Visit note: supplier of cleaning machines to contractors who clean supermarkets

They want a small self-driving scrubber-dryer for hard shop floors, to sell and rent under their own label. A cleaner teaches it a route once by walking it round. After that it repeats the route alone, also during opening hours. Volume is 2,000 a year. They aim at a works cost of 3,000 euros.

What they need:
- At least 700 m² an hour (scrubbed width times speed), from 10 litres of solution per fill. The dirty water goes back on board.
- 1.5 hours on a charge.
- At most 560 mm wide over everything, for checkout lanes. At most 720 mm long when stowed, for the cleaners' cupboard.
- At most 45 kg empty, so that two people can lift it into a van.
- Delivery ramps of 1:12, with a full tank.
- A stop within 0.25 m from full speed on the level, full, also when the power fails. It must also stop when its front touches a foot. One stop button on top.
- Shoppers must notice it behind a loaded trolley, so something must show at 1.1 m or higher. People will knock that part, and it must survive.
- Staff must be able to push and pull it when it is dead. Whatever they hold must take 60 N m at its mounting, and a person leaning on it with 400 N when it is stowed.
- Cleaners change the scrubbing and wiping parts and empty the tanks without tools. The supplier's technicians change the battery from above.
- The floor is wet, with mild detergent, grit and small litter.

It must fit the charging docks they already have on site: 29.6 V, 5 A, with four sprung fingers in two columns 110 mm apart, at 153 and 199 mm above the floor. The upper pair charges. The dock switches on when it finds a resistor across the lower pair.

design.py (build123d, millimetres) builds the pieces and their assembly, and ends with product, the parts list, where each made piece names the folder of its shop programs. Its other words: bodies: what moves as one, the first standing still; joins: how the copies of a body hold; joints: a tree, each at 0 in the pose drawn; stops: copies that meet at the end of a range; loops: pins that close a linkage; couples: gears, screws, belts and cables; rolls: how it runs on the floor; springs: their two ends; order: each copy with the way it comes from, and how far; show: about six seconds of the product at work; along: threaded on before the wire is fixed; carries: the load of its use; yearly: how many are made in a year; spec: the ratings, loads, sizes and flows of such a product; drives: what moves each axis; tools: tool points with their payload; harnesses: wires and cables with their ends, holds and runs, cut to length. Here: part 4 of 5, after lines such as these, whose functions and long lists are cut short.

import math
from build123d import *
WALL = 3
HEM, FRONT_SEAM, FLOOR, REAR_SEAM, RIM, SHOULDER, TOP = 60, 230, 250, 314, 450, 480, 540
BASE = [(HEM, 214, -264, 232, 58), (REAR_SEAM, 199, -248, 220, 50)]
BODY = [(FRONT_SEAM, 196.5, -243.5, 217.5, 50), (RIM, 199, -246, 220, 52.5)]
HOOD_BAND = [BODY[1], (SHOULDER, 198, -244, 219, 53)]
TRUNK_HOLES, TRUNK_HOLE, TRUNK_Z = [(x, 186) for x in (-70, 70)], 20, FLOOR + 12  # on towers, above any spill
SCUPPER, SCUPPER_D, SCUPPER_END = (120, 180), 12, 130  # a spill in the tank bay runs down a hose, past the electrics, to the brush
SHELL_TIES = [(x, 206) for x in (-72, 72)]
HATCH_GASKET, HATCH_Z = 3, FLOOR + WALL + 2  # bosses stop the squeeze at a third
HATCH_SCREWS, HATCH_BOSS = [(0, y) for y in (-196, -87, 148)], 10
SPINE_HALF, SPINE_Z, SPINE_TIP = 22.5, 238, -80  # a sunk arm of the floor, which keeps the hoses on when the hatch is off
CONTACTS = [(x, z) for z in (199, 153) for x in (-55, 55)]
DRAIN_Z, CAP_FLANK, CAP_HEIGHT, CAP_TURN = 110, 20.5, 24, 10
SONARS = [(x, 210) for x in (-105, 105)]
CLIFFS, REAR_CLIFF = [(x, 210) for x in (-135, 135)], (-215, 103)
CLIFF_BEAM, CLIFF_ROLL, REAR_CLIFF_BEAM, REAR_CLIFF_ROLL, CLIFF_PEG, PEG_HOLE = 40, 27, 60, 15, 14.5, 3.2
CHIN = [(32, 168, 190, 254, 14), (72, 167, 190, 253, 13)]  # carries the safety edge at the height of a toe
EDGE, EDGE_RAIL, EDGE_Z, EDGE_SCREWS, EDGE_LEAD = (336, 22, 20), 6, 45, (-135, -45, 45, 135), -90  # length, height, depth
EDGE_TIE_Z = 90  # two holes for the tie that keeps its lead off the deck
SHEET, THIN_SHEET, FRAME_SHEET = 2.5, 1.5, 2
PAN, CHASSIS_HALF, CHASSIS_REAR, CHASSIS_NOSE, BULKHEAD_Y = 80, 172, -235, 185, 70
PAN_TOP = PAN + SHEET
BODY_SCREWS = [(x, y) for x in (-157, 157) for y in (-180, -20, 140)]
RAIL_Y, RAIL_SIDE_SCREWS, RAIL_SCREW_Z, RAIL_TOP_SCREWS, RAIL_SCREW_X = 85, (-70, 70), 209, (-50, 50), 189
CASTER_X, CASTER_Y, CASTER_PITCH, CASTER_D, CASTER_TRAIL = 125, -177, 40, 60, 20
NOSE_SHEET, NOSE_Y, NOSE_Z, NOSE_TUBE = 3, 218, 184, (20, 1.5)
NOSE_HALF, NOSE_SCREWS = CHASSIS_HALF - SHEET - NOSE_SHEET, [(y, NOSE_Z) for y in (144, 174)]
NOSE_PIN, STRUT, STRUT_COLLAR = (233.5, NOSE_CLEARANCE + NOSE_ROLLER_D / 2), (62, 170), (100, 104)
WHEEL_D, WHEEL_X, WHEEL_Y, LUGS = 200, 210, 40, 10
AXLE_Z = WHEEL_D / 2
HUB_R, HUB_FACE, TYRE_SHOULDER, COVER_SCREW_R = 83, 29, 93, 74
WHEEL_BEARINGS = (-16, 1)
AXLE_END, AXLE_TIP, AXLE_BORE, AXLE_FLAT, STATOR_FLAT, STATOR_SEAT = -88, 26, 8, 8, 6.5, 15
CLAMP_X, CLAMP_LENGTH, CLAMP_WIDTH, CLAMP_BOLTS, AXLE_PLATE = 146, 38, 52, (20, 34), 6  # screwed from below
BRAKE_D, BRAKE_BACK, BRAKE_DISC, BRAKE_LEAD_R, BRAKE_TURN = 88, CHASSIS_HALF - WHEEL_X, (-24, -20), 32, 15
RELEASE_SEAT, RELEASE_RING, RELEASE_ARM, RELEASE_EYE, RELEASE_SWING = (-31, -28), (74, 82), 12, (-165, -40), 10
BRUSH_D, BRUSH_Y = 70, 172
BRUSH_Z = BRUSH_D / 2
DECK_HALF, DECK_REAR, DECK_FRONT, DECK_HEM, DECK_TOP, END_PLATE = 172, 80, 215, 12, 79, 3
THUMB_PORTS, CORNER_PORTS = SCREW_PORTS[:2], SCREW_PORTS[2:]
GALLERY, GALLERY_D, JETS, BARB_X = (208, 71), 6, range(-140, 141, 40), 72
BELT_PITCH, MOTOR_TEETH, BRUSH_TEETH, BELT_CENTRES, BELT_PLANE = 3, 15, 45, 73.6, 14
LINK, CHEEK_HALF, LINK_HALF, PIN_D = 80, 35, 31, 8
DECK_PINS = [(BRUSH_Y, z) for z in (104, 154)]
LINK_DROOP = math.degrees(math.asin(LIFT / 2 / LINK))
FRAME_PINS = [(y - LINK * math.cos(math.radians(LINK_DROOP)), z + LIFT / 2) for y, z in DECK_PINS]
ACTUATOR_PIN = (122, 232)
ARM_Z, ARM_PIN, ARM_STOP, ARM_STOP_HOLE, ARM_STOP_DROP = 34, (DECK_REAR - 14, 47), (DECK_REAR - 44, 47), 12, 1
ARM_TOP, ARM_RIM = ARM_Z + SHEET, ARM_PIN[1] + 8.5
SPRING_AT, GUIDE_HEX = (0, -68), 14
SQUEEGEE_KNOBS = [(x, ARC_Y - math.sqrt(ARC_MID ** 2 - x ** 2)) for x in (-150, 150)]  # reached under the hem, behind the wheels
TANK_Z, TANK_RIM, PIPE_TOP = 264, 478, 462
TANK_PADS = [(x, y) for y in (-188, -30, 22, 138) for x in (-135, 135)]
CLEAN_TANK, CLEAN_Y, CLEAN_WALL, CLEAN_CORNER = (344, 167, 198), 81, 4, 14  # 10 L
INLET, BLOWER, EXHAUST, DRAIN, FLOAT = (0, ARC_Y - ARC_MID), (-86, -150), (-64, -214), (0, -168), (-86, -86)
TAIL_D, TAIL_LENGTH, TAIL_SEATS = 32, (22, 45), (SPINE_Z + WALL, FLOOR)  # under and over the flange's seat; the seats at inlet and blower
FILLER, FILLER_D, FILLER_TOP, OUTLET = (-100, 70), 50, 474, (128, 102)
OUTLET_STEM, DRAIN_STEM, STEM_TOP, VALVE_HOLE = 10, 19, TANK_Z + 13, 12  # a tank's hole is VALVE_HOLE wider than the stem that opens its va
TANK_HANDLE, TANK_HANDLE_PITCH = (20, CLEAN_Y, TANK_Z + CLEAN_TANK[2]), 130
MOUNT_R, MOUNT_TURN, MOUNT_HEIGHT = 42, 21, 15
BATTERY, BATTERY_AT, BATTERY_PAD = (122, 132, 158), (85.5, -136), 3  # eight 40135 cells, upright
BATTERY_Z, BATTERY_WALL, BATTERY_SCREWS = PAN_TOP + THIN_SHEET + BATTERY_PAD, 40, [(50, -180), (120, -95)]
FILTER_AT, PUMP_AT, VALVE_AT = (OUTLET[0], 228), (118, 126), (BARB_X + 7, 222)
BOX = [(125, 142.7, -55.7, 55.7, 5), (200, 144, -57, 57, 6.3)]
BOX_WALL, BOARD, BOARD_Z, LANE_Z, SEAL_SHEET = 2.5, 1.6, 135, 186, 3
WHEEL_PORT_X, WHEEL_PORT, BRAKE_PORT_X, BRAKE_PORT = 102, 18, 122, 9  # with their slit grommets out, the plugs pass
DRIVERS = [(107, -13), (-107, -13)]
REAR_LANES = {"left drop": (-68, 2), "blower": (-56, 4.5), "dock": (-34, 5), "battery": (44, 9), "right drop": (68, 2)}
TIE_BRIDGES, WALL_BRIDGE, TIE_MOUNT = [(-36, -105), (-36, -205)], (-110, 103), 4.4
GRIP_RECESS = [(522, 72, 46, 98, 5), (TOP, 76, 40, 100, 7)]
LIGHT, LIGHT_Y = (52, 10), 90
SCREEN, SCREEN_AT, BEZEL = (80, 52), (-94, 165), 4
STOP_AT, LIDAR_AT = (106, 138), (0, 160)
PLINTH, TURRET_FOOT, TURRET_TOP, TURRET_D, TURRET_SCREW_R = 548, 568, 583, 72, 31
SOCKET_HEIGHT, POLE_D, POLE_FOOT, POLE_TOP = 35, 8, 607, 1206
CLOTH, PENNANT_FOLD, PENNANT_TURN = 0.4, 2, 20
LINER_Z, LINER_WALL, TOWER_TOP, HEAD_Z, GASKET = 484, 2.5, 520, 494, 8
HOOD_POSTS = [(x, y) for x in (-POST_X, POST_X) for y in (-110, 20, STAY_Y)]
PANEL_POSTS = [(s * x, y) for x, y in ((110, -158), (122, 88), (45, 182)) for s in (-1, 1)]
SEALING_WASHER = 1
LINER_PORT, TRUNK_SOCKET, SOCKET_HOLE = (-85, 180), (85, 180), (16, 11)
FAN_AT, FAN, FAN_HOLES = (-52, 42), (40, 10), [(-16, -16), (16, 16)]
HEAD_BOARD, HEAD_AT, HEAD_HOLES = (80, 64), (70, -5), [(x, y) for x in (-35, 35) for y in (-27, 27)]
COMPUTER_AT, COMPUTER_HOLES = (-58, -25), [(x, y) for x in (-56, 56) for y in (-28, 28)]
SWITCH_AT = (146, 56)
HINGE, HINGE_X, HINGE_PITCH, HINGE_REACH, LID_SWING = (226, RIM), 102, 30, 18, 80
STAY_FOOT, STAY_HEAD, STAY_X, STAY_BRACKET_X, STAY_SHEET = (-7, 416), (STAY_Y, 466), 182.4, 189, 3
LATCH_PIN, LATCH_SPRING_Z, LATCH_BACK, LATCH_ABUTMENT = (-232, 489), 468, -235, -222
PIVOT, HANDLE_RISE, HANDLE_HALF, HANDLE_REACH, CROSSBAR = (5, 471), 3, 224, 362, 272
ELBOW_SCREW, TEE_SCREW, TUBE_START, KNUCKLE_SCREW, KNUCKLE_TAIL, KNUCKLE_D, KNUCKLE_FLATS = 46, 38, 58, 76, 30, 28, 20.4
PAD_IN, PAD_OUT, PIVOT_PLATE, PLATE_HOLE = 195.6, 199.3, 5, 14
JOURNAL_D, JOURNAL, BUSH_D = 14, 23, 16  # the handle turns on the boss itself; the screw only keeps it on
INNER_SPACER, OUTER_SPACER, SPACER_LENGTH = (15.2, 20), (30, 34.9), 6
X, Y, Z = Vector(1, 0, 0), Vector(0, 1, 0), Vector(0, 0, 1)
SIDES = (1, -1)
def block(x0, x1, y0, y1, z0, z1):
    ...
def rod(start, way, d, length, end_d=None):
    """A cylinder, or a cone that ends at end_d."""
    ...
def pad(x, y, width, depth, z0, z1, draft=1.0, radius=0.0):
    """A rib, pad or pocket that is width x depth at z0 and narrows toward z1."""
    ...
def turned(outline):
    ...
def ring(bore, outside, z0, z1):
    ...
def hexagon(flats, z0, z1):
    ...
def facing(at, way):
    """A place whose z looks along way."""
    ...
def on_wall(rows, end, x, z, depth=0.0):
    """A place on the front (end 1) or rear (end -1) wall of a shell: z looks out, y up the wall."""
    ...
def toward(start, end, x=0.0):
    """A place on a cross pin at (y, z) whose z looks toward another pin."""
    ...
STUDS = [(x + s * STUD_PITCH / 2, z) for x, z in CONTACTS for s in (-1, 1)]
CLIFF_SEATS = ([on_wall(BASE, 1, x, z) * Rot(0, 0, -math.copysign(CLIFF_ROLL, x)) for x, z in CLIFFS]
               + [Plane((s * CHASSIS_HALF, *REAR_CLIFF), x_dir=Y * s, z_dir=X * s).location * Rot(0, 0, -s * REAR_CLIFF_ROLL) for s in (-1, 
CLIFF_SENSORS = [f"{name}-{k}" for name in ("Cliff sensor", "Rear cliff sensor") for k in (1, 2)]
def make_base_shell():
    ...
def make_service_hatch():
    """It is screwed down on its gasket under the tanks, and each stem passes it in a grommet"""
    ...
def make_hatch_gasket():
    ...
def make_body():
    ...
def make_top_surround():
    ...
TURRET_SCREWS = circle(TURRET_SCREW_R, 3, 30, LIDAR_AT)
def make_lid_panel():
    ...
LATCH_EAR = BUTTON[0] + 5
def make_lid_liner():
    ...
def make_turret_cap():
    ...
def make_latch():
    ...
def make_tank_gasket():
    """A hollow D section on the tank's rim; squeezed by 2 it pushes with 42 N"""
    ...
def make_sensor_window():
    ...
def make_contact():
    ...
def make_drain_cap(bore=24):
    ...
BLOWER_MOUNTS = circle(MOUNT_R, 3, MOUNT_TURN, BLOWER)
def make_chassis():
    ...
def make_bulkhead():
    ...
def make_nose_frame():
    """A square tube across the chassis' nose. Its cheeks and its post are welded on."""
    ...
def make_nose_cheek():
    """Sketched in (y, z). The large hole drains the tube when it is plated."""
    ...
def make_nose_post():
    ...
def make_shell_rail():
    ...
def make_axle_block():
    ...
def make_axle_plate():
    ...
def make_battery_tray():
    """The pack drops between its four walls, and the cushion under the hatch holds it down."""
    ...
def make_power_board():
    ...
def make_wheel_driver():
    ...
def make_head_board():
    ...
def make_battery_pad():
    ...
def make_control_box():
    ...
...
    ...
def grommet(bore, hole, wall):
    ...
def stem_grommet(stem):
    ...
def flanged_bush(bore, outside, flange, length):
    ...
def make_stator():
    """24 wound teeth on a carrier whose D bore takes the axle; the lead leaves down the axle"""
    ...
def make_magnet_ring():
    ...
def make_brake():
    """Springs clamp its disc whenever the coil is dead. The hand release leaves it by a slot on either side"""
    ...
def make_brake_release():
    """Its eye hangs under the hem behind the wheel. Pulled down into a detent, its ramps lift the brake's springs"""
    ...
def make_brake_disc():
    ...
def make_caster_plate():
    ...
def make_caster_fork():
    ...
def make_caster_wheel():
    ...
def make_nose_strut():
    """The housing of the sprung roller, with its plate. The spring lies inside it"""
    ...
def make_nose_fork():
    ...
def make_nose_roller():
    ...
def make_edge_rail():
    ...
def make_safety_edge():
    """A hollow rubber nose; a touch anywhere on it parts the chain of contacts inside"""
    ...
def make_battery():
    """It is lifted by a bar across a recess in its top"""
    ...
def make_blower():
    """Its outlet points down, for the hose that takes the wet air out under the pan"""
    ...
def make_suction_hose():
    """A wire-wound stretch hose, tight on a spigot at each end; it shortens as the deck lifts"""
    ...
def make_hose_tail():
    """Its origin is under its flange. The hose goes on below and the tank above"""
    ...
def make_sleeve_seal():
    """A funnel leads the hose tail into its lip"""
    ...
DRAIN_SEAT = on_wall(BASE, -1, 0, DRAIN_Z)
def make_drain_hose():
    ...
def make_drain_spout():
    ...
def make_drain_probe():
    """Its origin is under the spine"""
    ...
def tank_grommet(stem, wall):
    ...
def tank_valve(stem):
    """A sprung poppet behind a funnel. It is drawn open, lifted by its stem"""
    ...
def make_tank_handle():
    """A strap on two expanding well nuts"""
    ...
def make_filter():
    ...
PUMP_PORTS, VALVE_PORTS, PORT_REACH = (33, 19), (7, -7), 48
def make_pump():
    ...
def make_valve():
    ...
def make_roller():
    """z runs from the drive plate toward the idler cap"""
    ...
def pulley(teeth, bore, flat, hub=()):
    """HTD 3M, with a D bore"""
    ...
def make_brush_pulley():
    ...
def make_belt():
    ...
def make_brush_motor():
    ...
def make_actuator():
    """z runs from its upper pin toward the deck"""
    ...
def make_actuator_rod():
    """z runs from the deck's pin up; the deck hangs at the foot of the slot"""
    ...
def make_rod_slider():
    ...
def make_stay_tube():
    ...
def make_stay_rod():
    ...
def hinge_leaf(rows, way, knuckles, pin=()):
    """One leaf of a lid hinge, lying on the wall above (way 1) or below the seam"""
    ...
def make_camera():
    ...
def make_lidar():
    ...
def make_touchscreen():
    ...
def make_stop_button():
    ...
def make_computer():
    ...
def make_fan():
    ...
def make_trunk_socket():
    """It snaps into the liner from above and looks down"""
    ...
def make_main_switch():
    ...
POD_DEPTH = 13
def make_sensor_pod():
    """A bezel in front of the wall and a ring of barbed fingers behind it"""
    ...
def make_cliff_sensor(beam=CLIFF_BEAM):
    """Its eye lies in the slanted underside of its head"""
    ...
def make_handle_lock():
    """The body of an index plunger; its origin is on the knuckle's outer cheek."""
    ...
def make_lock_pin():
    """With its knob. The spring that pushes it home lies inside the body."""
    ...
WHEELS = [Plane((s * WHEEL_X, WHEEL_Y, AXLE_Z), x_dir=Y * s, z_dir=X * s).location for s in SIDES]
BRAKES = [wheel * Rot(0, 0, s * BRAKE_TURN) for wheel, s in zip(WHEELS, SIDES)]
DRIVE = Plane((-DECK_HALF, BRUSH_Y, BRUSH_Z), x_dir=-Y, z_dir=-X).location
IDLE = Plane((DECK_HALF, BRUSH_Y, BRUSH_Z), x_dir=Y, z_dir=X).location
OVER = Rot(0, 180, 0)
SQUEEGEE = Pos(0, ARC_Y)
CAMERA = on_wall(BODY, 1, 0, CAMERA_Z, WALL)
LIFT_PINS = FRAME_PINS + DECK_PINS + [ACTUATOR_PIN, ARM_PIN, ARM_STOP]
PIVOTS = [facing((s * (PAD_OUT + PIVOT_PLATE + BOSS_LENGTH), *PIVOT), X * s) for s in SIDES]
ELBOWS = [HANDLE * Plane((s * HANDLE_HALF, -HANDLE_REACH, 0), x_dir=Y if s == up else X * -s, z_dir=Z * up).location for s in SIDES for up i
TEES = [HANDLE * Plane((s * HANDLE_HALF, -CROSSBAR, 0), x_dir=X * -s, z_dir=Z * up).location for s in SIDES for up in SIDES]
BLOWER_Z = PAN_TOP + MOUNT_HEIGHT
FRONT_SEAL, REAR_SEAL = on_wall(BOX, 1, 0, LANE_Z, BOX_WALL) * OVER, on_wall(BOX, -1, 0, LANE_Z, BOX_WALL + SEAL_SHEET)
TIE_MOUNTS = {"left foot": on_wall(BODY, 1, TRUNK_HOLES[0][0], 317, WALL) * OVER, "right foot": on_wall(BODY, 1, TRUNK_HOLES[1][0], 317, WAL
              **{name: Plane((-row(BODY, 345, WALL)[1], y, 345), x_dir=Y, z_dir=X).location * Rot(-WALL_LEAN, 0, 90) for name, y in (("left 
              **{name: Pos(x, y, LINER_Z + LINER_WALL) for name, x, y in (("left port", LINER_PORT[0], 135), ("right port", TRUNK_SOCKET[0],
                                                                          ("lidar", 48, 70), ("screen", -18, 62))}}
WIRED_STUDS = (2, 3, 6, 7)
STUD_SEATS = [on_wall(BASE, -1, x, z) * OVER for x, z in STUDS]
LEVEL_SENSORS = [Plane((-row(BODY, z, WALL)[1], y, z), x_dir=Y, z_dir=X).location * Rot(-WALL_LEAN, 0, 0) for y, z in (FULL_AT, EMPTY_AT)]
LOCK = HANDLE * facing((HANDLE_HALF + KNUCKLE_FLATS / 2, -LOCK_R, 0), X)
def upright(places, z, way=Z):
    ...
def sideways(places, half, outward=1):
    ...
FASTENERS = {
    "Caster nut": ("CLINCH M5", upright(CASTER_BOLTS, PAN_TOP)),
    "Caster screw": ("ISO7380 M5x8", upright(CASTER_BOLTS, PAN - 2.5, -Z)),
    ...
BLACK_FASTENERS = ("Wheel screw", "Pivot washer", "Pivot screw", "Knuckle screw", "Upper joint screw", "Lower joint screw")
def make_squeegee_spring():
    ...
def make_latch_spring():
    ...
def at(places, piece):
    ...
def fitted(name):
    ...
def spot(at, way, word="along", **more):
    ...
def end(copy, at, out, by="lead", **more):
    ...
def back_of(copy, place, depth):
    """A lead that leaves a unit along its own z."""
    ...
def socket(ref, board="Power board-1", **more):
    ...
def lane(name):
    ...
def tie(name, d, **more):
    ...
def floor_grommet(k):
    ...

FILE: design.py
def wires(nets, start, finish, size, colours, amps, first=1, onto=1):
    """Wires from a row of pins of one end, from first on, to a row of another, from onto on."""
    return [[net, f"{start}.{first + k}", f"{finish}.{onto + k}", f"{size} {colour}", amps] for k, (net, colour) in enumerate(zip(nets.split(), colours.split()))]


def bus(start, finish, first):
    return [[net, f"{start}.{first + k}", f"{finish}.{first + k}", f"AWG26 {colour} flex", 0.05] for k, (net, colour) in enumerate((("CANH", "yellow"), ("CANL", "green")))]


def harness(name, after, ends, holds, runs, wires):
    return dict(name=name, after=after, ends=ends, holds=holds, runs=runs, wires=wires)


def covered(cover, *via):
    return {"via": list(via), "cover": cover}


def wheel_harnesses(k, s, hand):
    driver, port = f"Wheel driver-{k}", (s * WHEEL_PORT_X, WHEEL_Y)
    return [
        harness(f"{hand} wheel", "Board screw-1",
                {"motor": back_of(f"Wheel stator-{k}", WHEELS[k - 1] * Pos(0, 0, AXLE_TIP), -0.01), "phases": socket("J2", driver, fitted_in_place=True),
                 "halls": socket("J3", driver, fitted_in_place=True)},
                {"port": spot((*port, BOX[0][0] + BOX_WALL / 2), Z, by=f"Wheel grommet-{k}")},
                [covered("sleeve", "motor", 155, (s * 125, WHEEL_Y, AXLE_Z), "port"), ["port", 80, "phases"], ["port", 65, "halls"]],
                wires("U V W", "phases", "motor", "AWG20 silicone", "yellow green blue", 4)
                + wires("+3V3 GND HALL_U HALL_V HALL_W ENC_A ENC_B", "halls", "motor", "AWG28", "red black yellow green blue white grey", 0.03, onto=4)),
        harness(f"{hand} brake", "Board screw-1",
                {"brake": back_of(f"Brake-{k}", BRAKES[k - 1] * Pos(0, BRAKE_LEAD_R, BRAKE_BACK), -4), "driver": socket("J5", driver)},
                {"port": spot((s * BRAKE_PORT_X, WHEEL_Y, BOX[0][0] + BOX_WALL / 2), Z, by=f"Brake grommet-{k}")},
                [["brake", 66, (s * 140, WHEEL_Y, BOX[0][0] - 8), "port", 70, "driver"]], wires("STOP_A BRAKE_N", "driver", "brake", "AWG24", "red brown", 0.5)),
        harness(f"{hand} link", "Board screw-1", {"power": socket(f"J{3 + k}", keyed="by reach"), "driver": socket("J1", driver)}, {}, [covered("twisted", "power", 95, "driver")],
                wires(f"{hand.upper()}_24V>+24V GND", "power", "driver", "AWG18 silicone", "red black", 4) + bus("power", "driver", 3)
                + wires("STOP_A SAFE", "power", "driver", "AWG24 flex", "violet grey", 0.5, 5, 5))]


def sensor_harness(k, hand, ref):
    pod = lambda name, places: back_of(f"{name} sensor-{k}", on_wall(BASE, 1, *places[k - 1]), -POD_DEPTH)
    return harness(f"{hand} sensors", f"Ultrasonic sensor-{k}",
                   {"board": socket(ref), "sonar": pod("Ultrasonic", SONARS), "cliff": pod("Cliff", CLIFFS)},
                   {"seal": lane(f"{hand.lower()} sensors"), "tie": spot((SHELL_TIES[k - 1][0], SHELL_TIES[k - 1][1] - 4, FRONT_SEAM - WALL - 2.1), X, tie="Base shell-1")},
                   [["board", 70, "seal"], covered("sleeve", "seal", 180, "tie"), ["tie", 48, "sonar"], ["tie", 82, "cliff"]],
                   [wire for first, name in ((1, "sonar"), (4, "cliff")) for wire in wires(f"+5V GND {hand}_{name}".upper(), "board", name, "AWG26", "red black white", 0.02, first)])


def with_safety_edge(loom):
    """The edge's lead runs up the skirt into the left sensors' plug."""
    ahead_of_frame = [(EDGE_LEAD, NOSE_Y + 2.5, NOSE_Z + s * 14) for s in SIDES]
    skirt = on_wall(BASE, 1, EDGE_LEAD, EDGE_TIE_Z, WALL + 1.8)
    return {**loom, "ends": {**loom["ends"], "edge": back_of("Edge rail-1", on_wall(CHIN, 1, EDGE_LEAD, EDGE_Z), -10)},
            "holds": {**loom["holds"], "skirt": spot(skirt.position, Plane(skirt).y_dir, tie="Base shell-1")},
            "runs": [*loom["runs"], covered("sleeve", "tie", 153, *ahead_of_frame, "skirt", 56, "edge")],
            "wires": loom["wires"] + wires("STOP_B SAFE", "board", "edge", "AWG24", "grey brown", 0.15, 7)}


def drop_harness(k, s, hand, ref):
    return harness(f"{hand} drop", f"Sensor ring-{k}",
                   {"board": socket(ref, keyed="by reach", after="Rear seal-1"), "cliff": back_of(CLIFF_SENSORS[k - 1], CLIFF_SEATS[k - 1], -POD_DEPTH)},
                   {"seal": {**lane(f"{hand.lower()} drop"), "after": "Rear seal-1"}, "tie": spot((s * (CHASSIS_HALF - SHEET - 1.4), *WALL_BRIDGE), Y, tie="Chassis-1")},
                   [["board", 58, "seal"], covered("sleeve", "seal", 180, "tie", 125, "cliff")],
                   wires(f"+5V GND {hand.upper()}_DROP", "board", "cliff", "AWG26", "red black white", 0.02))


def lid_harness(name, after, ref, device, nets, size, colours, amps, *via):
    holds = {hold: tie(hold, 2.4) for hold in via if hold in TIE_MOUNTS}
    return harness(name, after, {"board": socket(ref, "Head board-1"), "unit": device}, holds, [["board", *via, "unit"]], wires(nets, "board", "unit", size, colours, amps))


def ring_terminal(k):
    place = on_wall(BASE, -1, *STUDS[k - 1], WALL + 4)
    return end(f"Contact stud-{k}", place.position, X * (1 if place.position.X < 0 else -1), "ring M4", row=tuple(-Plane(place).z_dir))


def computer_side(y):
    return COMPUTER_AT[0] + 50, COMPUTER_AT[1] + y, HEAD_Z + 13


def port(copy, centre, x, reach=PORT_REACH):
    return end(copy, (centre[0] + x, BULKHEAD_Y + reach, centre[1]), Y, "fitting")


def trunk_wires(start, finish):
    return (wires("+24F +24SW GND", start, finish, "AWG22 flex", "red orange black", 1.7) + bus(start, finish, 4)
            + wires("STOP_A STOP_B", start, finish, "AWG24 flex", "violet grey", 0.3, 6, 6))


def water_tube(name, start, length, finish):
    return dict(name=name, after="Dosing screw-1", ends={"in": start, "out": finish}, runs=[["in", length, "out"]],
                cables=[{"kind": "PU hose 6x4", "d": 6, "from": "in", "to": "out"}])


HARNESSES = [
    water_tube("Feed tube", port("Filter-1", FILTER_AT, 0, OUTLET[1] + 26 - BULKHEAD_Y), 155, port("Pump-1", PUMP_AT, PUMP_PORTS[0])),
    water_tube("Pressure tube", port("Pump-1", PUMP_AT, PUMP_PORTS[1]), 160, port("Valve-1", VALVE_AT, VALVE_PORTS[0])),
    water_tube("Deck tube", port("Valve-1", VALVE_AT, VALVE_PORTS[1]), 180, end("Hose fitting-1", Vector(BARB_HOLE[0]) + Z * 14, Z, "fitting")),
    harness("Battery", "Battery-1", {"board": socket("J1"), "pack": end("Battery-1", (REAR_LANES["battery"][0], BATTERY_AT[1] + BATTERY[1] / 2, LANE_Z), Y)},
            {"seal": lane("battery")}, [["board", 46, "seal", 17, "pack"]], wires("GND PACK", "board", "pack", "AWG12 silicone", "black red", 19)),
    harness("Blower", "Mount screw-1", {"board": socket("J2", keyed="by reach"), "motor": end("Blower-1", (BLOWER[0], BLOWER[1] + 36, 135), Y)},
            {"seal": lane("blower")}, [covered("twisted", "board", 52, "seal", 95, "motor")], wires("BLOWER_P BLOWER_N", "board", "motor", "AWG18 silicone", "red black", 5.4)),
    harness("Dock", "Contact nut-1", {"board": socket("J3", keyed="by reach", after="@base"),
                                      **{name: ring_terminal(k) for name, k in zip(("plus", "minus", "sense", "return"), WIRED_STUDS)}},
            {"seal": {**lane("dock"), "after": "@base"},
             **{name: spot((x, y, PAN_TOP + 2.8), Y, tie="Chassis-1", after="@base") for name, (x, y) in zip(("front tie", "rear tie"), TIE_BRIDGES)}},
            [["board", 46, "seal"], covered("braid", "seal", 130, "front tie", 101, "rear tie"),
             *[["rear tie", length, name] for name, length in (("plus", 150), ("minus", 165), ("sense", 100), ("return", 125))]],
            [["DOCK", "board.1", "plus.1", "AWG18 red", 5], ["GND", "board.2", "minus.1", "AWG18 black", 5],
             ["DOCK_ID", "board.3", "sense.1", "AWG22 white", 0.01], ["GND", "board.4", "return.1", "AWG22 black", 0.01]]),
    *wheel_harnesses(1, 1, "Right"), *wheel_harnesses(2, -1, "Left"),
    harness("Brush", "Front seal-1", {"board": socket("J6", keyed="by reach"), "motor": end("Brush motor-1", (-150, BRUSH_Y - 26, BRUSH_Z + BELT_CENTRES), -Y)},
            {"seal": lane("brush")}, [["board", 68, "seal"], covered("braid", "seal", 150, "motor")], wires("BRUSH_P BRUSH_N", "board", "motor", "AWG18 silicone", "red black", 5.2)),
    harness("Lift", "Front seal-1", {"board": socket("J9"), "motor": end("Lift actuator-1", (toward(ACTUATOR_PIN, DECK_PINS[0]) * Pos(-14, -26, 48)).position, -X)},
            {"seal": lane("lift")}, [["board", 78, "seal", 135, "motor"]], wires("LIFT_A LIFT_B", "board", "motor", "AWG24 flex", "brown blue", 0.4)),
    harness("Dosing", "Front seal-1", {"board": socket("J12"), "pump": end("Pump-1", (PUMP_AT[0] - 30, BULKHEAD_Y + 22, PUMP_AT[1] + 15), Z),
                                       "valve": end("Valve-1", (VALVE_AT[0], BULKHEAD_Y + 20, VALVE_AT[1] - 12), -Z)},
            {"seal": lane("dosing")}, [["board", 58, "seal", 70, "pump"], ["seal", 55, "valve"]],
            wires("AUX PUMP_COIL", "board", "pump", "AWG24", "red blue", 0.35) + wires("AUX VALVE_COIL", "board", "valve", "AWG24", "red violet", 0.2, 3)),
    with_safety_edge(sensor_harness(1, "Left", "J7")), sensor_harness(2, "Right", "J11"),
    drop_harness(3, -1, "Left", "J14"), drop_harness(4, 1, "Right", "J15"),
    harness("Levels", "Front seal-1", {"board": socket("J8"), "full": end("Level sensor-1", (LEVEL_SENSORS[0] * Pos(0, -14, 6)).position, -Z, "JST PH 3", row=tuple(Y), after="@body"),
                                       "empty": end("Level sensor-2", (LEVEL_SENSORS[1] * Pos(0, 14, 6)).position, Z, "JST PH 3", row=tuple(Y), after="@body")},
            {"seal": lane("levels"), "floor": floor_grommet(1), **{name: tie(name, 2.6, after="@body") for name in ("left foot", "left wall", "left rear")}},
            [["board", 78, "seal"], covered("sleeve", "seal", 185, "floor", 65, "left foot"),
             ["left foot", 170, "left wall", 162, "left rear", 125, "full"], ["left wall", 100, "empty"]],
            wires("+5V GND TANK_FULL", "board", "full", "AWG26", "red black white", 0.01) + wires("+5V GND TANK_EMPTY", "board", "empty", "AWG26", "red black grey", 0.01, 4)),
    harness("Lid trunk", "Computer screw-1", {"head": socket("J1", "Head board-1"),
                                              "socket": end("Lid liner-1", (*TRUNK_SOCKET, LINER_Z + 10), Z, "Micro-Fit 2x4", drawn="Trunk socket-1", row=tuple(X))},
            {"lid": tie("right port", 4.4)}, [["head", 125, "lid", 74, "socket"]], trunk_wires("head", "socket")),
    harness("Trunk", "Front seal-1", {"power": socket("J10"), "lid": end("Trunk socket-1", (*TRUNK_SOCKET, LINER_Z - 7), -Z, "Micro-Fit 2x4", row=tuple(X),
                                                                         mates="Lid trunk.socket", after="@lid")},
            {"seal": lane("trunk"), "floor": floor_grommet(2), "foot": tie("right foot", 5, after="@body")},
            [["power", 58, "seal"], covered("braid", "seal", 185, "floor", 65, "foot", 235, (125, 190, 395), "lid")], trunk_wires("power", "lid")),
    {**harness("Camera", "Computer screw-1", {"camera": end("Camera-1", (CAMERA * Pos(45, 0, -16)).position, -X, "USB-C", row=tuple(Z), after="@lid"),
                                             "computer": end("Computer-1", (LINER_PORT[0], COMPUTER_AT[1] + 38, HEAD_Z + 9), Y, "USB-A", row=tuple(X))},
               {"lid": tie("left port", 3.5)}, [["computer", 102, "lid", 195, (*LINER_PORT, LINER_Z), (-125, 185, 440), "camera"]], []),
     "cables": [{"kind": "USB cable", "d": 3.5, "from": "computer", "to": "camera", "amps": 0.6}]},
    harness("Computer", "Computer screw-1", {"board": socket("J5", "Head board-1"), "unit": end("Computer-1", computer_side(-8), X, "Micro-Fit 2x2", row=tuple(Y))}, {},
            [covered("twisted", "board", 62, "unit")], wires("+12V GND", "board", "unit", "AWG22", "red black", 1.3) + bus("board", "unit", 3)),
    lid_harness("Signals", "Computer screw-1", "J8", end("Computer-1", computer_side(14), X, "JST PH 7", row=tuple(Y)),
                "GND LIDAR_TX LIDAR_RX SCREEN_TX SCREEN_RX LIGHT STOP_SENSE", "AWG28", "black white grey yellow green blue violet", 0.01, 62),
    lid_harness("Main switch", "Computer screw-1", "J2", end("Main switch-1", (*SWITCH_AT, LINER_Z + 14), Z, "spade 4.8", row=tuple(X), pitch=7),
                "+24F +24SW", "AWG22", "red orange", 1.7, 98),
    lid_harness("Stop button", "@surround", "J3", end("Stop button-1", (STOP_AT[0], STOP_AT[1] - 5, TOP - 25), -Y, "screw", row=tuple(X), pitch=5),
                "+24SW STOP_A +24SW STOP_B", "AWG22", "orange violet orange grey", 0.3, 148),
    lid_harness("Fan", "Fan screw-1", "J9", end("Fan-1", (FAN_AT[0] + FAN[0] / 2, FAN_AT[1] - 10, HEAD_Z + 7), X), "+12V GND", "AWG28", "red black", 0.08, 155),
    lid_harness("Light", "@surround", "J4", end("Status light-1", (0, LIGHT_Y, GRIP_RECESS[0][0] - 5), -Z, "JST PH 2", row=tuple(X)), "+12V LIGHT_N", "AWG26", "red black", 0.04, 130),
    lid_harness("Lidar", "@surround", "J6", end("Lidar-1", (LIDAR_AT[0], LIDAR_AT[1] - 15, PLINTH - WALL - 24), -Z, "JST PH 4", row=tuple(X)),
                "+5V GND LIDAR_TX LIDAR_RX", "AWG26", "red black white grey", 0.4, 70, "lidar", 125),
    lid_harness("Screen", "@surround", "J7", end("Touchscreen-1", (SCREEN_AT[0] + 30, SCREEN_AT[1] - 18, TOP - 11), -Z, "JST XH 4", row=tuple(X)),
                "+5V GND SCREEN_TX SCREEN_RX", "AWG26", "red black yellow green", 0.2, 110, "screen", 140),
]


if __name__ == "__main__":
    wheel_bearings = [w * Pos(0, 0, z) for w in WHEELS for z in WHEEL_BEARINGS]
    brush_bearings = [DRIVE * Pos(0, 0, -14), DRIVE * Pos(0, 0, -7), IDLE * Pos(0, 0, -8)]
    casters = [Pos(s * CASTER_X, CASTER_Y) for s in SIDES]
    hinges = [Pos(s * HINGE_X, 0) for s in SIDES]
    assembly = Compound(children=[
        Pos() * make_chassis(),  # Chassis-1
        Pos() * make_bulkhead(),  # Bulkhead-1
        Pos(0, NOSE_Y - NOSE_TUBE[0] / 2, NOSE_Z) * make_nose_frame(),  # Nose frame-1
        *at([Plane.YZ.offset(x).location for x in (NOSE_HALF, -NOSE_HALF - NOSE_SHEET)], make_nose_cheek()),  # Nose cheek
        Pos() * make_nose_post(),  # Nose post-1
        Pos() * make_nose_strut(),  # Nose strut-1
        Pos() * make_nose_fork(),  # Nose fork-1
        facing((0, *NOSE_PIN), X) * make_nose_roller(),  # Nose roller-1
        *at([Pos(s * CHASSIS_HALF, RAIL_Y) * Rot(0, 0, 90 - 90 * s) for s in SIDES], make_shell_rail()),  # Shell rail
        *at([Pos(s * CLAMP_X, WHEEL_Y, PAN_TOP) for s in SIDES], make_axle_block()),  # Axle block
        *at([Pos(s * CLAMP_X, WHEEL_Y, AXLE_Z + AXLE_FLAT) for s in SIDES], make_axle_plate()),  # Axle plate
        *at(casters, make_caster_plate()),  # Caster plate
        *at(casters, make_caster_fork()),  # Caster fork
        *at([c * facing((0, -CASTER_TRAIL, CASTER_D / 2), X) for c in casters], make_caster_wheel()),  # Caster wheel
        *at(WHEELS, make_axle()),  # Axle
        *at([w * Pos(0, 0, AXLE_END) * OVER for w in WHEELS], flanged_bush(7, AXLE_BORE + 0.08, 12, 6)),  # Axle bush
        *at(WHEELS, make_hub()),  # Hub
        *at(WHEELS, make_tyre()),  # Tyre
        *at(WHEELS, make_wheel_cover()),  # Wheel cover
        *at([w * Pos(0, 0, HUB_FACE - 0.8) for w in WHEELS], Torus(63.5, 1)),  # Cover seal
        *at(WHEELS, make_stator()),  # Wheel stator
        *at(WHEELS, make_magnet_ring()),  # Wheel rotor
        *at(WHEELS, ring(54, 70, -12, -10)),  # Encoder ring
        *at(wheel_bearings, ring(15, 21.4, 0, 11)),  # Wheel bearing inner
        *at(wheel_bearings, ring(21.6, 35, 0, 11)),  # Wheel bearing outer
        *at([w * Pos(0, 0, WHEEL_BEARINGS[1] - SPACER_LENGTH) for w in WHEELS], make_inner_spacer()),  # Inner spacer
        *at([w * Pos(0, 0, WHEEL_BEARINGS[1] - SPACER_LENGTH) for w in WHEELS], make_outer_spacer()),  # Outer spacer
        *at([w * Pos(0, 0, 12.05) for w in WHEELS], circlip(14.3, 19, 1)),  # Axle circlip
        *at([w * Pos(0, 0, 12.05) for w in WHEELS], circlip(31, 37, 1.75)),  # Hub circlip
        *at([w * Pos(0, 0, -25) for w in WHEELS], lip_seal(20, 32, 7)),  # Wheel seal
        *at(BRAKES, make_brake()),  # Brake
        *at([WHEELS[0], WHEELS[1] * Pos(0, 0, sum(RELEASE_SEAT)) * OVER], make_brake_release()),  # Brake release
        *at(WHEELS, make_brake_disc()),  # Brake disc
        Pos(0, 0, BATTERY_Z - BATTERY_PAD) * make_battery_pad(),  # Battery pad-1
        Pos(*BATTERY_AT, BATTERY_Z) * make_battery(),  # Battery-1
        Pos() * make_battery_tray(),  # Battery tray-1
        *at(upright(BLOWER_MOUNTS, PAN_TOP), turned([(2, 0), (7.5, 0), (7.5, MOUNT_HEIGHT), (2, MOUNT_HEIGHT), (2, MOUNT_HEIGHT + 6), (0, MOUNT_HEIGHT + 6), (0, 7), (2, 7)])),  # Blower mount
        Pos(*BLOWER, BLOWER_Z) * make_blower(),  # Blower-1
        Pos(*EXHAUST) * ring(24, 30, PAN - 8, BLOWER_Z + 70),  # Exhaust hose-1
        Pos(*BLOWER) * ring(30, 39, BLOWER_Z + 108, TAIL_SEATS[1]),  # Air hose-1
        Pos(*INLET) * make_suction_hose(),  # Suction hose-1
        *at([Pos(*port, z) for port, z in zip((INLET, BLOWER), TAIL_SEATS)], make_hose_tail()),  # Hose tail
        facing((*INLET, ARM_Z), -Z) * make_port_seal(),  # Port seal-1
        Pos() * make_drain_hose(),  # Drain hose-1
        Pos(*DRAIN, SPINE_Z) * make_drain_probe(),  # Drain probe-1
        *at([Pos(*DRAIN, SPINE_Z - 15), DRAIN_SEAT * Pos(0, 0, -26)], ring(24.6, 26.2, 0, 9)),  # Hose clip
        Pos(FILTER_AT[0], BULKHEAD_Y, FILTER_AT[1]) * make_filter(),  # Filter-1
        Pos(PUMP_AT[0], BULKHEAD_Y, PUMP_AT[1]) * make_pump(),  # Pump-1
        Pos(VALVE_AT[0], BULKHEAD_Y, VALVE_AT[1]) * make_valve(),  # Valve-1
        Pos() * make_control_box(),  # Control box-1
        Pos(0, 0, BOX[1][0]) * make_box_cover(),  # Box cover-1
        *at(upright([(s * WHEEL_PORT_X, WHEEL_Y) for s in SIDES], BOX[0][0]), grommet(5, WHEEL_PORT, BOX_WALL)),  # Wheel grommet
        *at(upright([(s * BRAKE_PORT_X, WHEEL_Y) for s in SIDES], BOX[0][0]), grommet(3, BRAKE_PORT, BOX_WALL)),  # Brake grommet
        *at(upright(TRUNK_HOLES, TRUNK_Z), grommet(4, TRUNK_HOLE, WALL)),  # Floor grommet
        *at(TIE_MOUNTS.values(), unit([pad(0, 0, 19, 19, 0, 1.6, 0, 2), pad(0, 0, 7, 9, 1, TIE_MOUNT, 5)], [block(-4, 4, -2.5, 2.5, 1.6, 3.2)])),  # Tie mount
        FRONT_SEAL * make_front_seal(),  # Front seal-1
        REAR_SEAL * make_rear_seal(),  # Rear seal-1
        Pos(0, 0, BOARD_Z) * make_power_board(),  # Power board-1
        *at(upright(DRIVERS, BOARD_Z), make_wheel_driver()),  # Wheel driver
        Pos() * make_lift_bracket(),  # Lift bracket-1

        *at([Pos(0, y, z) * Rot(-LINK_DROOP, 0, 0) for y, z in FRAME_PINS], make_lift_link()),  # Lift link
        *at([p for pins in (*zip(FRAME_PINS, DECK_PINS), [ARM_PIN]) for p in sideways(pins, LINK_HALF)], flanged_bush(PIN_D + 0.04, 10, 15, 3)),  # Link bush
        *at([facing((CHEEK_HALF, y, z), -X) for y, z in LIFT_PINS], make_lift_pin()),  # Lift pin
        *at(sideways(DECK_PINS[:1], 9.3) + sideways([ACTUATOR_PIN], 13.3), ring(8.2, 12, 0, 18)),  # Pin spacer
        toward(ACTUATOR_PIN, DECK_PINS[0]) * make_actuator(),  # Lift actuator-1
        toward(DECK_PINS[0], ACTUATOR_PIN) * make_actuator_rod(),  # Actuator rod-1
        facing((0, *DECK_PINS[0]), X) * make_rod_slider(),  # Rod slider-1
        *at([Pos(0, BRUSH_Y) * Rot(0, 0, 90 - 90 * s) for s in SIDES], make_deck_cheek()),  # Deck cheek
        Pos() * make_brush_hood(),  # Brush hood-1
        *at(sideways([GALLERY], DECK_HALF, -1), rod((0, 0, 0), Z, GALLERY_D + 1, 8)),  # Gallery plug
        Pos(BARB_HOLE[0]) * turned([(1.2, -4), (2.5, -4), (2.5, 0), (5, 0), (5, 14), (1.2, 14)]),  # Hose fitting-1
        DRIVE * make_drive_plate(),  # Drive plate-1
        DRIVE * OVER * make_spindle_housing(),  # Spindle housing-1
        DRIVE * Pos(0, 0, -20) * lip_seal(10, 22, 6),  # Spindle seal-1
        *at(brush_bearings, ring(8, 12.5, 0, 7)),  # Brush bearing inner
        *at(brush_bearings, ring(12.7, 22, 0, 7)),  # Brush bearing outer
        DRIVE * make_spindle(),  # Spindle-1
        DRIVE * make_brush_pulley(),  # Brush pulley-1
        DRIVE * Pos(0, BELT_CENTRES) * make_brush_motor(),  # Brush motor-1
        DRIVE * Pos(0, BELT_CENTRES) * unit([rod((0, 0, -20), Z, 6, 40)], [block(-3, 3, 2.5, 4, 6, 21)]),  # Motor shaft-1
        DRIVE * Pos(0, BELT_CENTRES) * pulley(MOTOR_TEETH, 5.96, 2.5),  # Motor pulley-1
        DRIVE * make_belt(),  # Belt-1
        DRIVE * Pos(0, 0, END_PLATE) * make_belt_cover(),  # Belt cover-1
        DRIVE * OVER * make_roller(),  # Brush roller-1
        IDLE * Pos(0, 0, -1) * OVER * make_idler(),  # Idler-1
        IDLE * make_idler_cap(),  # Idler cap-1
        Plane.YZ.offset(DECK_HALF).location * make_corner_plate(),  # Corner plate-1
        *at([facing((DECK_HALF + END_PLATE, y, z), X) for y, z, _ in THUMB_PORTS], turned([(0, -12), (2, -12), (2, 0), (4, 0), (4, 6), (8, 6), (8, 9.5), (0, 9.5)])),  # Thumb screw
        Pos() * make_debris_tray(),  # Debris tray-1
        Pos() * make_tray_lip(),  # Tray lip-1
        Pos() * make_arm_bracket(),  # Arm bracket-1
        Pos() * make_squeegee_arm(),  # Squeegee arm-1
        Pos(*INLET, ARM_TOP) * make_arm_spigot(),  # Arm spigot-1
        SQUEEGEE * make_squeegee_frame(),  # Squeegee frame-1
        SQUEEGEE * make_rear_blade(),  # Rear blade-1
        SQUEEGEE * make_front_blade(),  # Front blade-1
        SQUEEGEE * make_rear_band(),  # Rear band-1
        SQUEEGEE * make_front_band(),  # Front band-1
        Pos(*SPRING_AT, ARM_TOP) * make_spring_guide(),  # Spring guide-1
        Pos(*SPRING_AT, ARM_TOP) * make_squeegee_spring(),  # Squeegee spring-1
        *at(upright(SQUEEGEE_KNOBS, ARM_TOP), turned([(0, -10), (2.5, -10), (2.5, 0), (5, 0), (5, 7.5), (10, 7.5), (10, 11.5), (0, 11.5)])),  # Squeegee knob
        Pos() * make_base_shell(),  # Base shell-1
        on_wall(CHIN, 1, 0, EDGE_Z) * make_edge_rail(),  # Edge rail-1
        on_wall(CHIN, 1, 0, EDGE_Z) * make_safety_edge(),  # Safety edge-1
        *at([on_wall(BASE, -1, x, z) for x, z in CONTACTS], make_contact()),  # Contact
        *at(STUD_SEATS, turned([(0, 0), (2.75, 0), (2.75, 1), (2, 1), (2, 15), (0, 15)])),  # Contact stud
        DRAIN_SEAT * make_drain_spout(),  # Drain spout-1
        *at([DRAIN_SEAT * Pos(0, 0, -WALL) * OVER, Pos(*DRAIN, SPINE_Z + WALL)], unit([hexagon(32, 0, 7)], [rod((0, 0, 0), Z, 24, 7)])),  # Spout nut
        DRAIN_SEAT * ring(24, 32, 2, 4),  # Drain seal-1
        DRAIN_SEAT * Pos(0, 0, 0.7) * Rot(0, 0, CAP_TURN) * make_drain_cap(),  # Drain cap-1
        *at([on_wall(BASE, 1, x, z) for x, z in SONARS], make_sensor_pod()),  # Ultrasonic sensor
        *at(CLIFF_SEATS[:2], make_cliff_sensor()),  # Cliff sensor
        *at(CLIFF_SEATS[2:], make_cliff_sensor(REAR_CLIFF_BEAM)),  # Rear cliff sensor
        *at([seat * OVER * Pos(0, 0, wall) for seat, wall in zip(CLIFF_SEATS, (WALL, WALL, SHEET, SHEET))], ring(18, 23, 0, 5)),  # Sensor ring
        Pos() * make_body(),  # Body-1
        Pos(*SCUPPER) * ring(SCUPPER_D, SCUPPER_D + 4, SCUPPER_END, FLOOR - 1),  # Scupper hose-1
        Pos(0, 0, FLOOR + WALL) * make_hatch_gasket(),  # Hatch gasket-1
        Pos(0, 0, HATCH_Z) * make_service_hatch(),  # Service hatch-1
        *at(upright([INLET, BLOWER], HATCH_Z), stem_grommet(TAIL_D)),  # Tail grommet
        Pos(*DRAIN, HATCH_Z) * stem_grommet(DRAIN_STEM),  # Probe grommet-1
        Pos(*OUTLET, HATCH_Z) * stem_grommet(OUTLET_STEM),  # Filter grommet-1
        *at(upright(BODY_SCREWS + HATCH_SCREWS, HATCH_Z + SHEET), ring(5.1, 11, 0, SEALING_WASHER)),  # Hatch washer
        *at(upright(TANK_PADS, HATCH_Z + SHEET), rod((0, 0, 0), Z, 20, TANK_Z - HATCH_Z - SHEET, 17)),  # Tank pad
        Pos(BATTERY_AT[0] + 42, BATTERY_AT[1], HATCH_Z) * pad(0, 0, 25, 50, 0, -14, 0),  # Battery cushion-1
        CAMERA * make_front_frame(),  # Front frame-1
        CAMERA * make_camera(),  # Camera-1
        CAMERA * Pos(0, 0, WALL) * make_sensor_window(),  # Sensor window-1
        Pos() * make_recovery_tank(),  # Recovery tank-1
        *at(upright([INLET, BLOWER], TANK_Z), make_sleeve_seal()),  # Sleeve seal
        Pos() * make_float_head(),  # Float head-1
        Pos(*HEAD[:2], HEAD_TOP) * make_head_cover(),  # Head cover-1
        Pos(*FLOAT, PIPE_TOP) * make_float_cage(),  # Float cage-1
        Pos(*FLOAT, PIPE_TOP - CAGE_DEPTH + 2 + math.sqrt(BALL_D ** 2 / 4 - 36)) * Sphere(BALL_D / 2),  # Float ball-1
        Pos(*INLET) * make_debris_basket(),  # Debris basket-1
        Pos() * make_clean_tank(),  # Clean tank-1
        Pos(*FILLER, FILLER_TOP) * make_filler_cap(),  # Filler cap-1
        Pos(TANK_HANDLE) * make_tank_handle(),  # Tank handle-1
        Pos(*OUTLET, TANK_Z) * tank_grommet(OUTLET_STEM, CLEAN_WALL),  # Tank grommet-1
        Pos(*OUTLET, TANK_Z) * tank_valve(OUTLET_STEM),  # Outlet valve-1
        Pos(*DRAIN, TANK_Z) * tank_grommet(DRAIN_STEM, WALL),  # Drain grommet-1
        Pos(*DRAIN, TANK_Z) * tank_valve(DRAIN_STEM),  # Drain valve-1
        *at(LEVEL_SENSORS, unit([pad(0, 0, 28, 28, 0, 12, 0, 3), rod((0, 0, 11), Z, 26, 9.5)])),  # Level sensor
        Pos() * make_top_surround(),  # Top surround-1
        Pos() * make_lid_panel(),  # Lid panel-1
        Pos() * make_lid_liner(),  # Lid liner-1
        *at(upright(HOOD_POSTS + PANEL_POSTS, TOWER_TOP - LINER_WALL, -Z), ring(4.3, 9, 0, SEALING_WASHER)),  # Sealing washer
        Pos(0, 0, LINER_Z - GASKET) * make_tank_gasket(),  # Tank gasket-1
        Pos() * make_latch(),  # Latch-1
        *at(sideways([LATCH_PIN], LATCH_EAR + 2, -1), unit([ring(1.9, 3.08, 0, 10)], [block(-0.2, 0.2, 0, 2, 0, 10)])),  # Latch pin
        facing((0, LATCH_BACK, LATCH_SPRING_Z), Y) * make_latch_spring(),  # Latch spring-1
        *at(hinges, hinge_leaf(BODY, -1, [(-24, -12), (12, 24)], [rod((-24, *HINGE), X, 5, 48)])),  # Lower leaf
        *at(hinges, hinge_leaf(HOOD_BAND, 1, [(-11.8, 11.8)])),  # Upper leaf
        Pos() * make_stay_bracket(),  # Stay bracket-1
        *at(sideways([STAY_HEAD], STAY_BRACKET_X, -1) + sideways([STAY_FOOT], PAD_IN - PIVOT_PLATE, -1), make_stay_pin()),  # Stay pin
        *at([toward(STAY_HEAD, STAY_FOOT, s * STAY_X) for s in SIDES], make_stay_tube()),  # Stay tube
        *at([toward(STAY_FOOT, STAY_HEAD, s * STAY_X) for s in SIDES], make_stay_rod()),  # Stay rod
        Pos(*HEAD_AT, HEAD_Z) * make_head_board(),  # Head board-1
        Pos(*COMPUTER_AT, HEAD_Z) * make_computer(),  # Computer-1
        Pos(*FAN_AT, HEAD_Z) * make_fan(),  # Fan-1
        Pos(*TRUNK_SOCKET, LINER_Z) * make_trunk_socket(),  # Trunk socket-1
        facing((*SWITCH_AT, LINER_Z), -Z) * make_main_switch(),  # Main switch-1
        Pos(*SCREEN_AT, TOP) * make_touchscreen(),  # Touchscreen-1
        Pos(*STOP_AT, TOP) * make_stop_button(),  # Stop button-1
        Pos(*STOP_AT, TOP - WALL) * ring(22, 29, -6, 0),  # Button ring-1
        Pos(0, LIGHT_Y, GRIP_RECESS[0][0]) * unit([pad(0, 0, *LIGHT, 0, 12, 3, 2), pad(0, 0, LIGHT[0] - 6.4, LIGHT[1] - 4.4, 0, -5, 0, 1)]),  # Status light-1
        Pos(*LIDAR_AT) * make_lidar(),  # Lidar-1
        *at(upright(TURRET_SCREWS, PLINTH), ring(3.2, 5, 0, TURRET_FOOT - PLINTH)),  # Turret post
        Pos(*LIDAR_AT, TURRET_FOOT) * make_turret_cap(),  # Turret cap-1
        Pos(*LIDAR_AT, TURRET_TOP) * make_flag_socket(),  # Flag socket-1
        Pos(*LIDAR_AT, TURRET_TOP) * make_flag_sleeve(),  # Flag sleeve-1
        Pos(*LIDAR_AT, POLE_FOOT) * rod((0, 0, 0), Z, POLE_D, POLE_TOP - POLE_FOOT),  # Flag pole-1
        Pos(*LIDAR_AT, POLE_TOP) * make_finial(),  # Finial-1
        Pos(*LIDAR_AT) * Rot(0, 0, PENNANT_TURN) * make_pennant(),  # Pennant-1
        *at([Plane.YZ.offset(x).location for x in (PAD_OUT, -PAD_OUT - PIVOT_PLATE)], make_pivot_plate()),  # Pivot plate
        *at([Plane((s * PAD_IN, *STAY_FOOT), x_dir=Y * -s, z_dir=X * -s).location * Rot(-WALL_LEAN, 0, 0) for s in SIDES], make_backing_plate()),  # Backing plate
        *at(sideways([PIVOT], PAD_OUT + PIVOT_PLATE), make_pivot_boss()),  # Pivot boss
        *at(sideways(STOP_PINS, PAD_OUT + PIVOT_PLATE), make_stop_pin()),  # Stop pin
        *at([p * Pos(0, 0, KNUCKLE_FLATS + 2.05) for p in PIVOTS], ring(JOURNAL_D + 0.5, 21, 0, 0.5)),  # Wave washer
        *at([facing((s * HANDLE_HALF + k * KNUCKLE_FLATS / 2, *PIVOT), X * k) for s in SIDES for k in SIDES], flanged_bush(JOURNAL_D + 0.04, BUSH_D, 22, 8)),  # Pivot bush
        *at([HANDLE * facing((s * HANDLE_HALF, 0, 0), Y) for s in SIDES], make_knuckle()),  # Knuckle
        LOCK * make_handle_lock(),  # Handle lock-1
        LOCK * make_lock_pin(),  # Lock pin-1
        *at([HANDLE * Pos(s * HANDLE_HALF, 0) * Rot(0, 0, -90) for s in SIDES], make_side_arm()),  # Side arm
        HANDLE * Pos(0, -HANDLE_REACH) * make_grip_bar(),  # Grip bar-1
        HANDLE * facing((0, -HANDLE_REACH, 0), X) * make_grip_sleeve(),  # Grip sleeve-1
        HANDLE * Pos(0, -CROSSBAR) * make_crossbar(),  # Crossbar-1
        *at(ELBOWS, make_elbow_half()),  # Elbow half
        *at(TEES, make_tee_half()),  # Tee half
        *fitted("Caster nut"),  # Caster nut
        *fitted("Caster screw"),  # Caster screw
        *fitted("Brake nut"),  # Brake nut
        *fitted("Axle screw"),  # Axle screw
        *fitted("Body nut"),  # Body nut
        *fitted("Body screw"),  # Body screw
        *fitted("Hatch insert"),  # Hatch insert
        *fitted("Hatch screw"),  # Hatch screw
        *fitted("Box nut"),  # Box nut
        *fitted("Box screw"),  # Box screw
        *fitted("Rail nut"),  # Rail nut
        *fitted("Rail screw"),  # Rail screw
        *fitted("Shell nut"),  # Shell nut
        *fitted("Shell screw"),  # Shell screw
        *fitted("Seam screw"),  # Seam screw
        *fitted("Bulkhead nut"),  # Bulkhead nut
        *fitted("Bulkhead screw"),  # Bulkhead screw
        *fitted("Nose nut"),  # Nose nut
        *fitted("Nose screw"),  # Nose screw
        *fitted("Strut nut"),  # Strut nut
        *fitted("Strut screw"),  # Strut screw
        *fitted("Edge screw"),  # Edge screw
        *fitted("Brake screw"),  # Brake screw
        *fitted("Lift nut"),  # Lift nut
        *fitted("Lift screw"),  # Lift screw
        *fitted("Dosing nut"),  # Dosing nut
        *fitted("Dosing screw"),  # Dosing screw
        *fitted("Mount screw"),  # Mount screw
        *fitted("Battery tray nut"),  # Battery tray nut
        *fitted("Battery tray screw"),  # Battery tray screw
        *fitted("Board screw"),  # Board screw
        *fitted("Box cover screw"),  # Box cover screw
        *fitted("Wheel screw"),  # Wheel screw
        *fitted("Deck nut"),  # Deck nut
        *fitted("Deck screw"),  # Deck screw
        *fitted("Arm nut"),  # Arm nut
        *fitted("Arm screw"),  # Arm screw
        *fitted("End screw"),  # End screw
        *fitted("Corner screw"),  # Corner screw
        *fitted("Housing screw"),  # Housing screw
        *fitted("Motor screw"),  # Motor screw
        *fitted("Pulley screw"),  # Pulley screw
        *fitted("Belt cover nut"),  # Belt cover nut
        *fitted("Belt cover screw"),  # Belt cover screw
        *fitted("Pin clip"),  # Pin clip
        *fitted("Knob insert"),  # Knob insert
        *fitted("Guide nut"),  # Guide nut
        *fitted("Blade screw"),  # Blade screw
        *fitted("Blade nut"),  # Blade nut
        *fitted("Contact washer"),  # Contact washer
        *fitted("Contact nut"),  # Contact nut
        *fitted("Terminal nut"),  # Terminal nut
        *fitted("Front frame nut"),  # Front frame nut
        *fitted("Front frame screw"),  # Front frame screw
        *fitted("Camera screw"),  # Camera screw
        *fitted("Lower hinge screw"),  # Lower hinge screw
        *fitted("Upper hinge screw"),  # Upper hinge screw
        *fitted("Hinge washer"),  # Hinge washer
        *fitted("Hinge nut"),  # Hinge nut
        *fitted("Liner screw"),  # Liner screw
        *fitted("Panel screw"),  # Panel screw
        *fitted("Turret screw"),  # Turret screw
        *fitted("Head screw"),  # Head screw
        *fitted("Computer screw"),  # Computer screw
        *fitted("Fan screw"),  # Fan screw
        *fitted("Socket nut"),  # Socket nut
        *fitted("Stay bracket screw"),  # Stay bracket screw
        *fitted("Stay bracket nut"),  # Stay bracket nut
        *fitted("Stay nut"),  # Stay nut
        *fitted("Plate screw"),  # Plate screw
        *fitted("Pivot washer"),  # Pivot washer
        *fitted("Pivot screw"),  # Pivot screw
        *fitted("Knuckle screw"),  # Knuckle screw
        *fitted("Upper joint screw"),  # Upper joint screw
        *fitted("Lower joint screw"),  # Lower joint screw
    ])


# ======== The product

def each(*names, only=None):
    """All copies of these pieces, or those with the numbers in only."""
    count = lambda name: len(FASTENERS[name][1]) if name in FASTENERS else COPIES.get(name, 1)
    return [f"{name}-{k}" for name in names for k in only or range(1, count(name) + 1)]


def made(name, material, finish, **more):
    return {name: dict(folder=name.lower().replace(" ", "_"), material=material, finish=finish, **more)}


def bought(what, material, finish, grams, **more):
    return dict(bought=what, material=material, finish=finish, grams=grams, **more)


def thread(d, start, way, length, male=False, pitch=None):
    pitch = pitch or {3: 0.5, 4: 0.7, 5: 0.8, 6: 1, 8: 1.25}[d]
    return {"male": male, "d": d, "pitch": pitch, "from": tuple(start), "to": tuple(Vector(start) + way * length)}


def joined(copies, hosts, how):
    """Shares the copies out evenly among their hosts."""
    return [[copy, hosts[k * len(hosts) // len(copies)], how] for k, copy in enumerate(copies)]


def put(copies, way=None, travel=40, **more):
    copies = copies if isinstance(copies, list) else [copies] if copies[0] == "@" or copies[-1].isdigit() else each(copies)
    return {"put": copies, **({"from": tuple(way), "travel": travel} if way else {}), **more}


def put_both(name, outward=1, travel=30):
    """The right-hand copies from the right, then the left-hand ones from the left."""
    copies = each(name)
    return [put(copies[:len(copies) // 2], X * outward, travel), put(copies[len(copies) // 2:], X * -outward, travel)]


def drive_in(*names, only=None):
    """Fasteners go in along their own axes, those that look the same way in one step."""
    steps = []
    for name in names:
        ways = {}
        for copy in each(name, only=only):
            way = Plane(FASTENERS[name][1][int(copy.rpartition("-")[2]) - 1]).z_dir
            ways.setdefault(tuple(round(v, 6) + 0 for v in way), []).append(copy)
        length = float(FASTENERS[name][0].partition("x")[2] or 10)
        steps += [put(copies, way, length + 2) for way, copies in ways.items()]
    return steps


def group(name, *steps):
    return {"group": name, "steps": list(steps)}


def hinge(name, on, moves, place, axis=X, **more):
    return dict(name=name, type="hinge", on=on, moves=moves, at=tuple(place), axis=tuple(axis), **more)


def slide(name, on, moves, place, axis, travel, start=0, **more):
    return dict(name=name, type="slide", on=on, moves=moves, at=tuple(place), axis=tuple(axis), range=[start, travel], **more)


COPIES = {
    **dict.fromkeys(["Shell rail", "Axle block", "Axle plate", "Caster plate", "Caster fork", "Caster wheel", "Axle", "Hub", "Tyre", "Wheel cover", "Wheel stator",
                     "Wheel rotor", "Encoder ring", "Wheel seal", "Axle circlip", "Hub circlip", "Wheel driver", "Lift link", "Deck cheek", "Wheel grommet",
                     "Floor grommet", "Gallery plug", "Thumb screw", "Brake", "Brake disc", "Brake release", "Brake grommet", "Hose tail", "Hose clip", "Spout nut", "Squeegee knob",
                     "Ultrasonic sensor", "Level sensor", "Lower leaf", "Upper leaf", "Pivot plate", "Backing plate", "Pivot boss",
                     "Wave washer", "Knuckle", "Side arm", "Axle bush", "Latch pin", "Stay tube", "Stay rod", "Cover seal", "Cliff sensor", "Rear cliff sensor",
                     "Nose cheek", "Sleeve seal", "Tail grommet"], 2),
    **dict.fromkeys(["Blower mount", "Turret post", "Brush bearing inner", "Brush bearing outer"], 3),
    **dict.fromkeys(["Wheel bearing inner", "Wheel bearing outer", "Pin spacer", "Stay pin", "Stop pin", "Contact", "Pivot bush", "Elbow half", "Tee half", "Sensor ring"], 4),
    "Lift pin": len(LIFT_PINS), "Link bush": 10, "Contact stud": len(STUDS), "Sealing washer": len(HOOD_POSTS + PANEL_POSTS), "Tie mount": len(TIE_MOUNTS),
    "Hatch washer": len(BODY_SCREWS + HATCH_SCREWS), "Tank pad": len(TANK_PADS)}

STEEL, STAINLESS, ALLOY, PROFILE = "mild steel S235", "stainless steel 304", "aluminium 6061-T6", "aluminium 6063-T6"
BLACK, GLOSS, GREY, BLUE, POWDER = "#1b1c1e plastic", "#08090c plastic", "#6f787d plastic", "#1d9be6 plastic", "#1b1c1e paint"
HUB_MOTOR = "frameless outer-rotor brushless motor 126 x 22, 24 V 80 W, 4 N m at 4 A, 10 N m peak, with Hall sensors and encoder read head"
BRUSH_MOTOR = "DC motor 52 x 105, 24 V 100 W, 0.32 N m at 3000 rpm"
ACTUATOR = "linear actuator 24 V 10 W, 250 N, 8 mm/s, self-locking screw with two limit switches, slotted rod end with slider"
BRAKE = "sealed spring-applied brake 88 x 20, 5 N m, 24 V 12 W, with detented hand release lever"
INDEX_PLUNGER = "index plunger M12, pin 8, with spring and knob"
CASTER = "swivel castor 60, plate 40 x 40, 40 kg"
NOSE_CASTER = "spring-loaded rigid castor 30 x 20 with side plate, travel 16, 80 to 105 N"
SAFETY_EDGE = "safety edge 336 x 22 x 20 on its rail, normally closed contacts 24 V 0.5 A, trips at 20 N"
LID_STAY = "telescopic lid stay 4/12 with eyes, hold-open catch and closing damper"  # it has no spring, so the shut lid bears no thrust
LID_HINGE = "stainless butt hinge 48 x 56"

PIECES = {
    **made("Base shell", "PP", BLACK), **made("Body", "PC-ABS", GREY), **made("Top surround", "PC-ABS", GREY), **made("Lid panel", "PC", GLOSS),
    **made("Lid liner", "ABS", BLACK), **made("Turret cap", "PC", BLACK), **made("Latch", "acetal (POM)", BLUE),
    **made("Drain cap", "PP", BLUE, threads=[thread(24, (0, 0, 3), Z, 12, pitch=2)]),
    **made("Port seal", "foam", "black rubber"), **made("Sensor window", "acrylic", "clear"), **made("Contact", "brass C260", "nickel"),
    **made("Chassis", STEEL, POWDER), **made("Bulkhead", STEEL, POWDER), **made("Shell rail", STEEL, "zinc steel"), **made("Axle block", PROFILE, "aluminium"),
    **made("Axle plate", STAINLESS, "stainless steel"), **made("Battery tray", STEEL, "zinc steel"), **made("Battery pad", "rubber EPDM", "black rubber"),
    **made("Nose frame", STEEL, "zinc steel"), **made("Nose post", STEEL, "zinc steel"),
    **made("Control box", "ABS V0", GREY), **made("Box cover", "aluminium 5052-H32", "aluminium"),
    **made("Front seal", "rubber EPDM", "black rubber"), **made("Rear seal", "rubber EPDM", "black rubber"),
    **made("Power board", "FR4", "green"), **made("Wheel driver", "FR4", "green"), **made("Head board", "FR4", "green"),
    **made("Front frame", STEEL, "zinc steel"), **made("Stay bracket", STEEL, "zinc steel"),
    **made("Stay pin", STAINLESS, "stainless steel", threads=[thread(5, (0, 0, -1.5), -Z, 4, True)]),
    **made("Axle", STAINLESS, "stainless steel"), **made("Hub", "aluminium A380", POWDER), **made("Wheel cover", "aluminium A380", "aluminium"),
    **made("Tyre", "rubber NR", "black rubber"), **made("Inner spacer", ALLOY, "aluminium"), **made("Outer spacer", ALLOY, "aluminium"),
    **made("Lift bracket", STEEL, "zinc steel"), **made("Deck cheek", STEEL, "zinc steel"), **made("Lift link", STEEL, "zinc steel"), **made("Lift pin", STAINLESS, "stainless steel"),
    **made("Brush hood", PROFILE, "aluminium"), **made("Drive plate", "aluminium 5052-H32", "aluminium"), **made("Spindle housing", ALLOY, "aluminium"),
    **made("Spindle", STAINLESS, "stainless steel"), **made("Idler", STAINLESS, "stainless steel"), **made("Belt cover", "ABS", BLACK),
    **made("Idler cap", "PA6-GF30", BLUE), **made("Debris tray", "PP", BLUE), **made("Corner plate", "aluminium 5052-H32", "aluminium"),
    **made("Arm bracket", STEEL, "zinc steel"), **made("Arm spigot", STAINLESS, "stainless steel"),
    **made("Squeegee arm", STAINLESS, "stainless steel"), **made("Squeegee frame", "PA6-GF30", BLACK), **made("Rear blade", "rubber NR", "black rubber"),
    **made("Front blade", "rubber NR", "black rubber"), **made("Rear band", STAINLESS, "stainless steel"), **made("Front band", STAINLESS, "stainless steel"),
    **made("Spring guide", STAINLESS, "stainless steel"), **made("Squeegee spring", STAINLESS, "stainless steel"), **made("Latch spring", STAINLESS, "stainless steel"),
    **made("Recovery tank", "PP", "#4a5055 plastic"), **made("Clean tank", "HDPE", "#e4e6e2 plastic"), **made("Filler cap", "TPE", BLUE),
    **made("Float head", "PP", BLACK), **made("Head cover", "PP", BLACK), **made("Float cage", "PP", BLACK), **made("Debris basket", "PP", BLUE),
    **made("Backing plate", STAINLESS, "stainless steel", threads=[thread(d, start, way, PIVOT_PLATE) for start, way, d, _ in BACKING_HOLES]),
    **made("Pivot plate", STAINLESS, "stainless steel"), **made("Pivot boss", STAINLESS, "stainless steel"),
    **made("Stop pin", STAINLESS, "stainless steel"), **made("Knuckle", ALLOY, POWDER), **made("Side arm", PROFILE, POWDER), **made("Grip bar", PROFILE, POWDER),
    **made("Crossbar", PROFILE, POWDER), **made("Grip sleeve", "rubber EPDM", "#303338 plastic"), **made("Elbow half", "PA6-GF30", BLACK), **made("Tee half", "PA6-GF30", BLACK),
    **made("Flag socket", ALLOY, POWDER), **made("Finial", "brass C360", "brass"), **made("Pennant", "fabric", "#ff3a1e plastic"),
    **made("Flag sleeve", "rubber EPDM", "black rubber"), **made("Service hatch", "aluminium 5052-H32", "aluminium"),
    **made("Hatch gasket", "foam", "black rubber"), **made("Nose cheek", STEEL, "zinc steel"), **made("Tray lip", "rubber EPDM", "black rubber"),
    **{name: {"bought": what, "material": STAINLESS, "finish": "blackened steel" if name in BLACK_FASTENERS else "stainless steel"} for name, (what, _) in FASTENERS.items()},
    **{name: {"bought": FASTENERS[name][0], "material": "stainless steel A286", "finish": "stainless steel"}
       for name in ("Guide nut", "Blade nut")},  # the hardened kind, for stainless sheet
    "Blade screw": bought("knurled thumb screw M4 x 45", STAINLESS, "stainless steel", 12, threads=[thread(4, (0, 0, 0), -Z, 45, True)]),
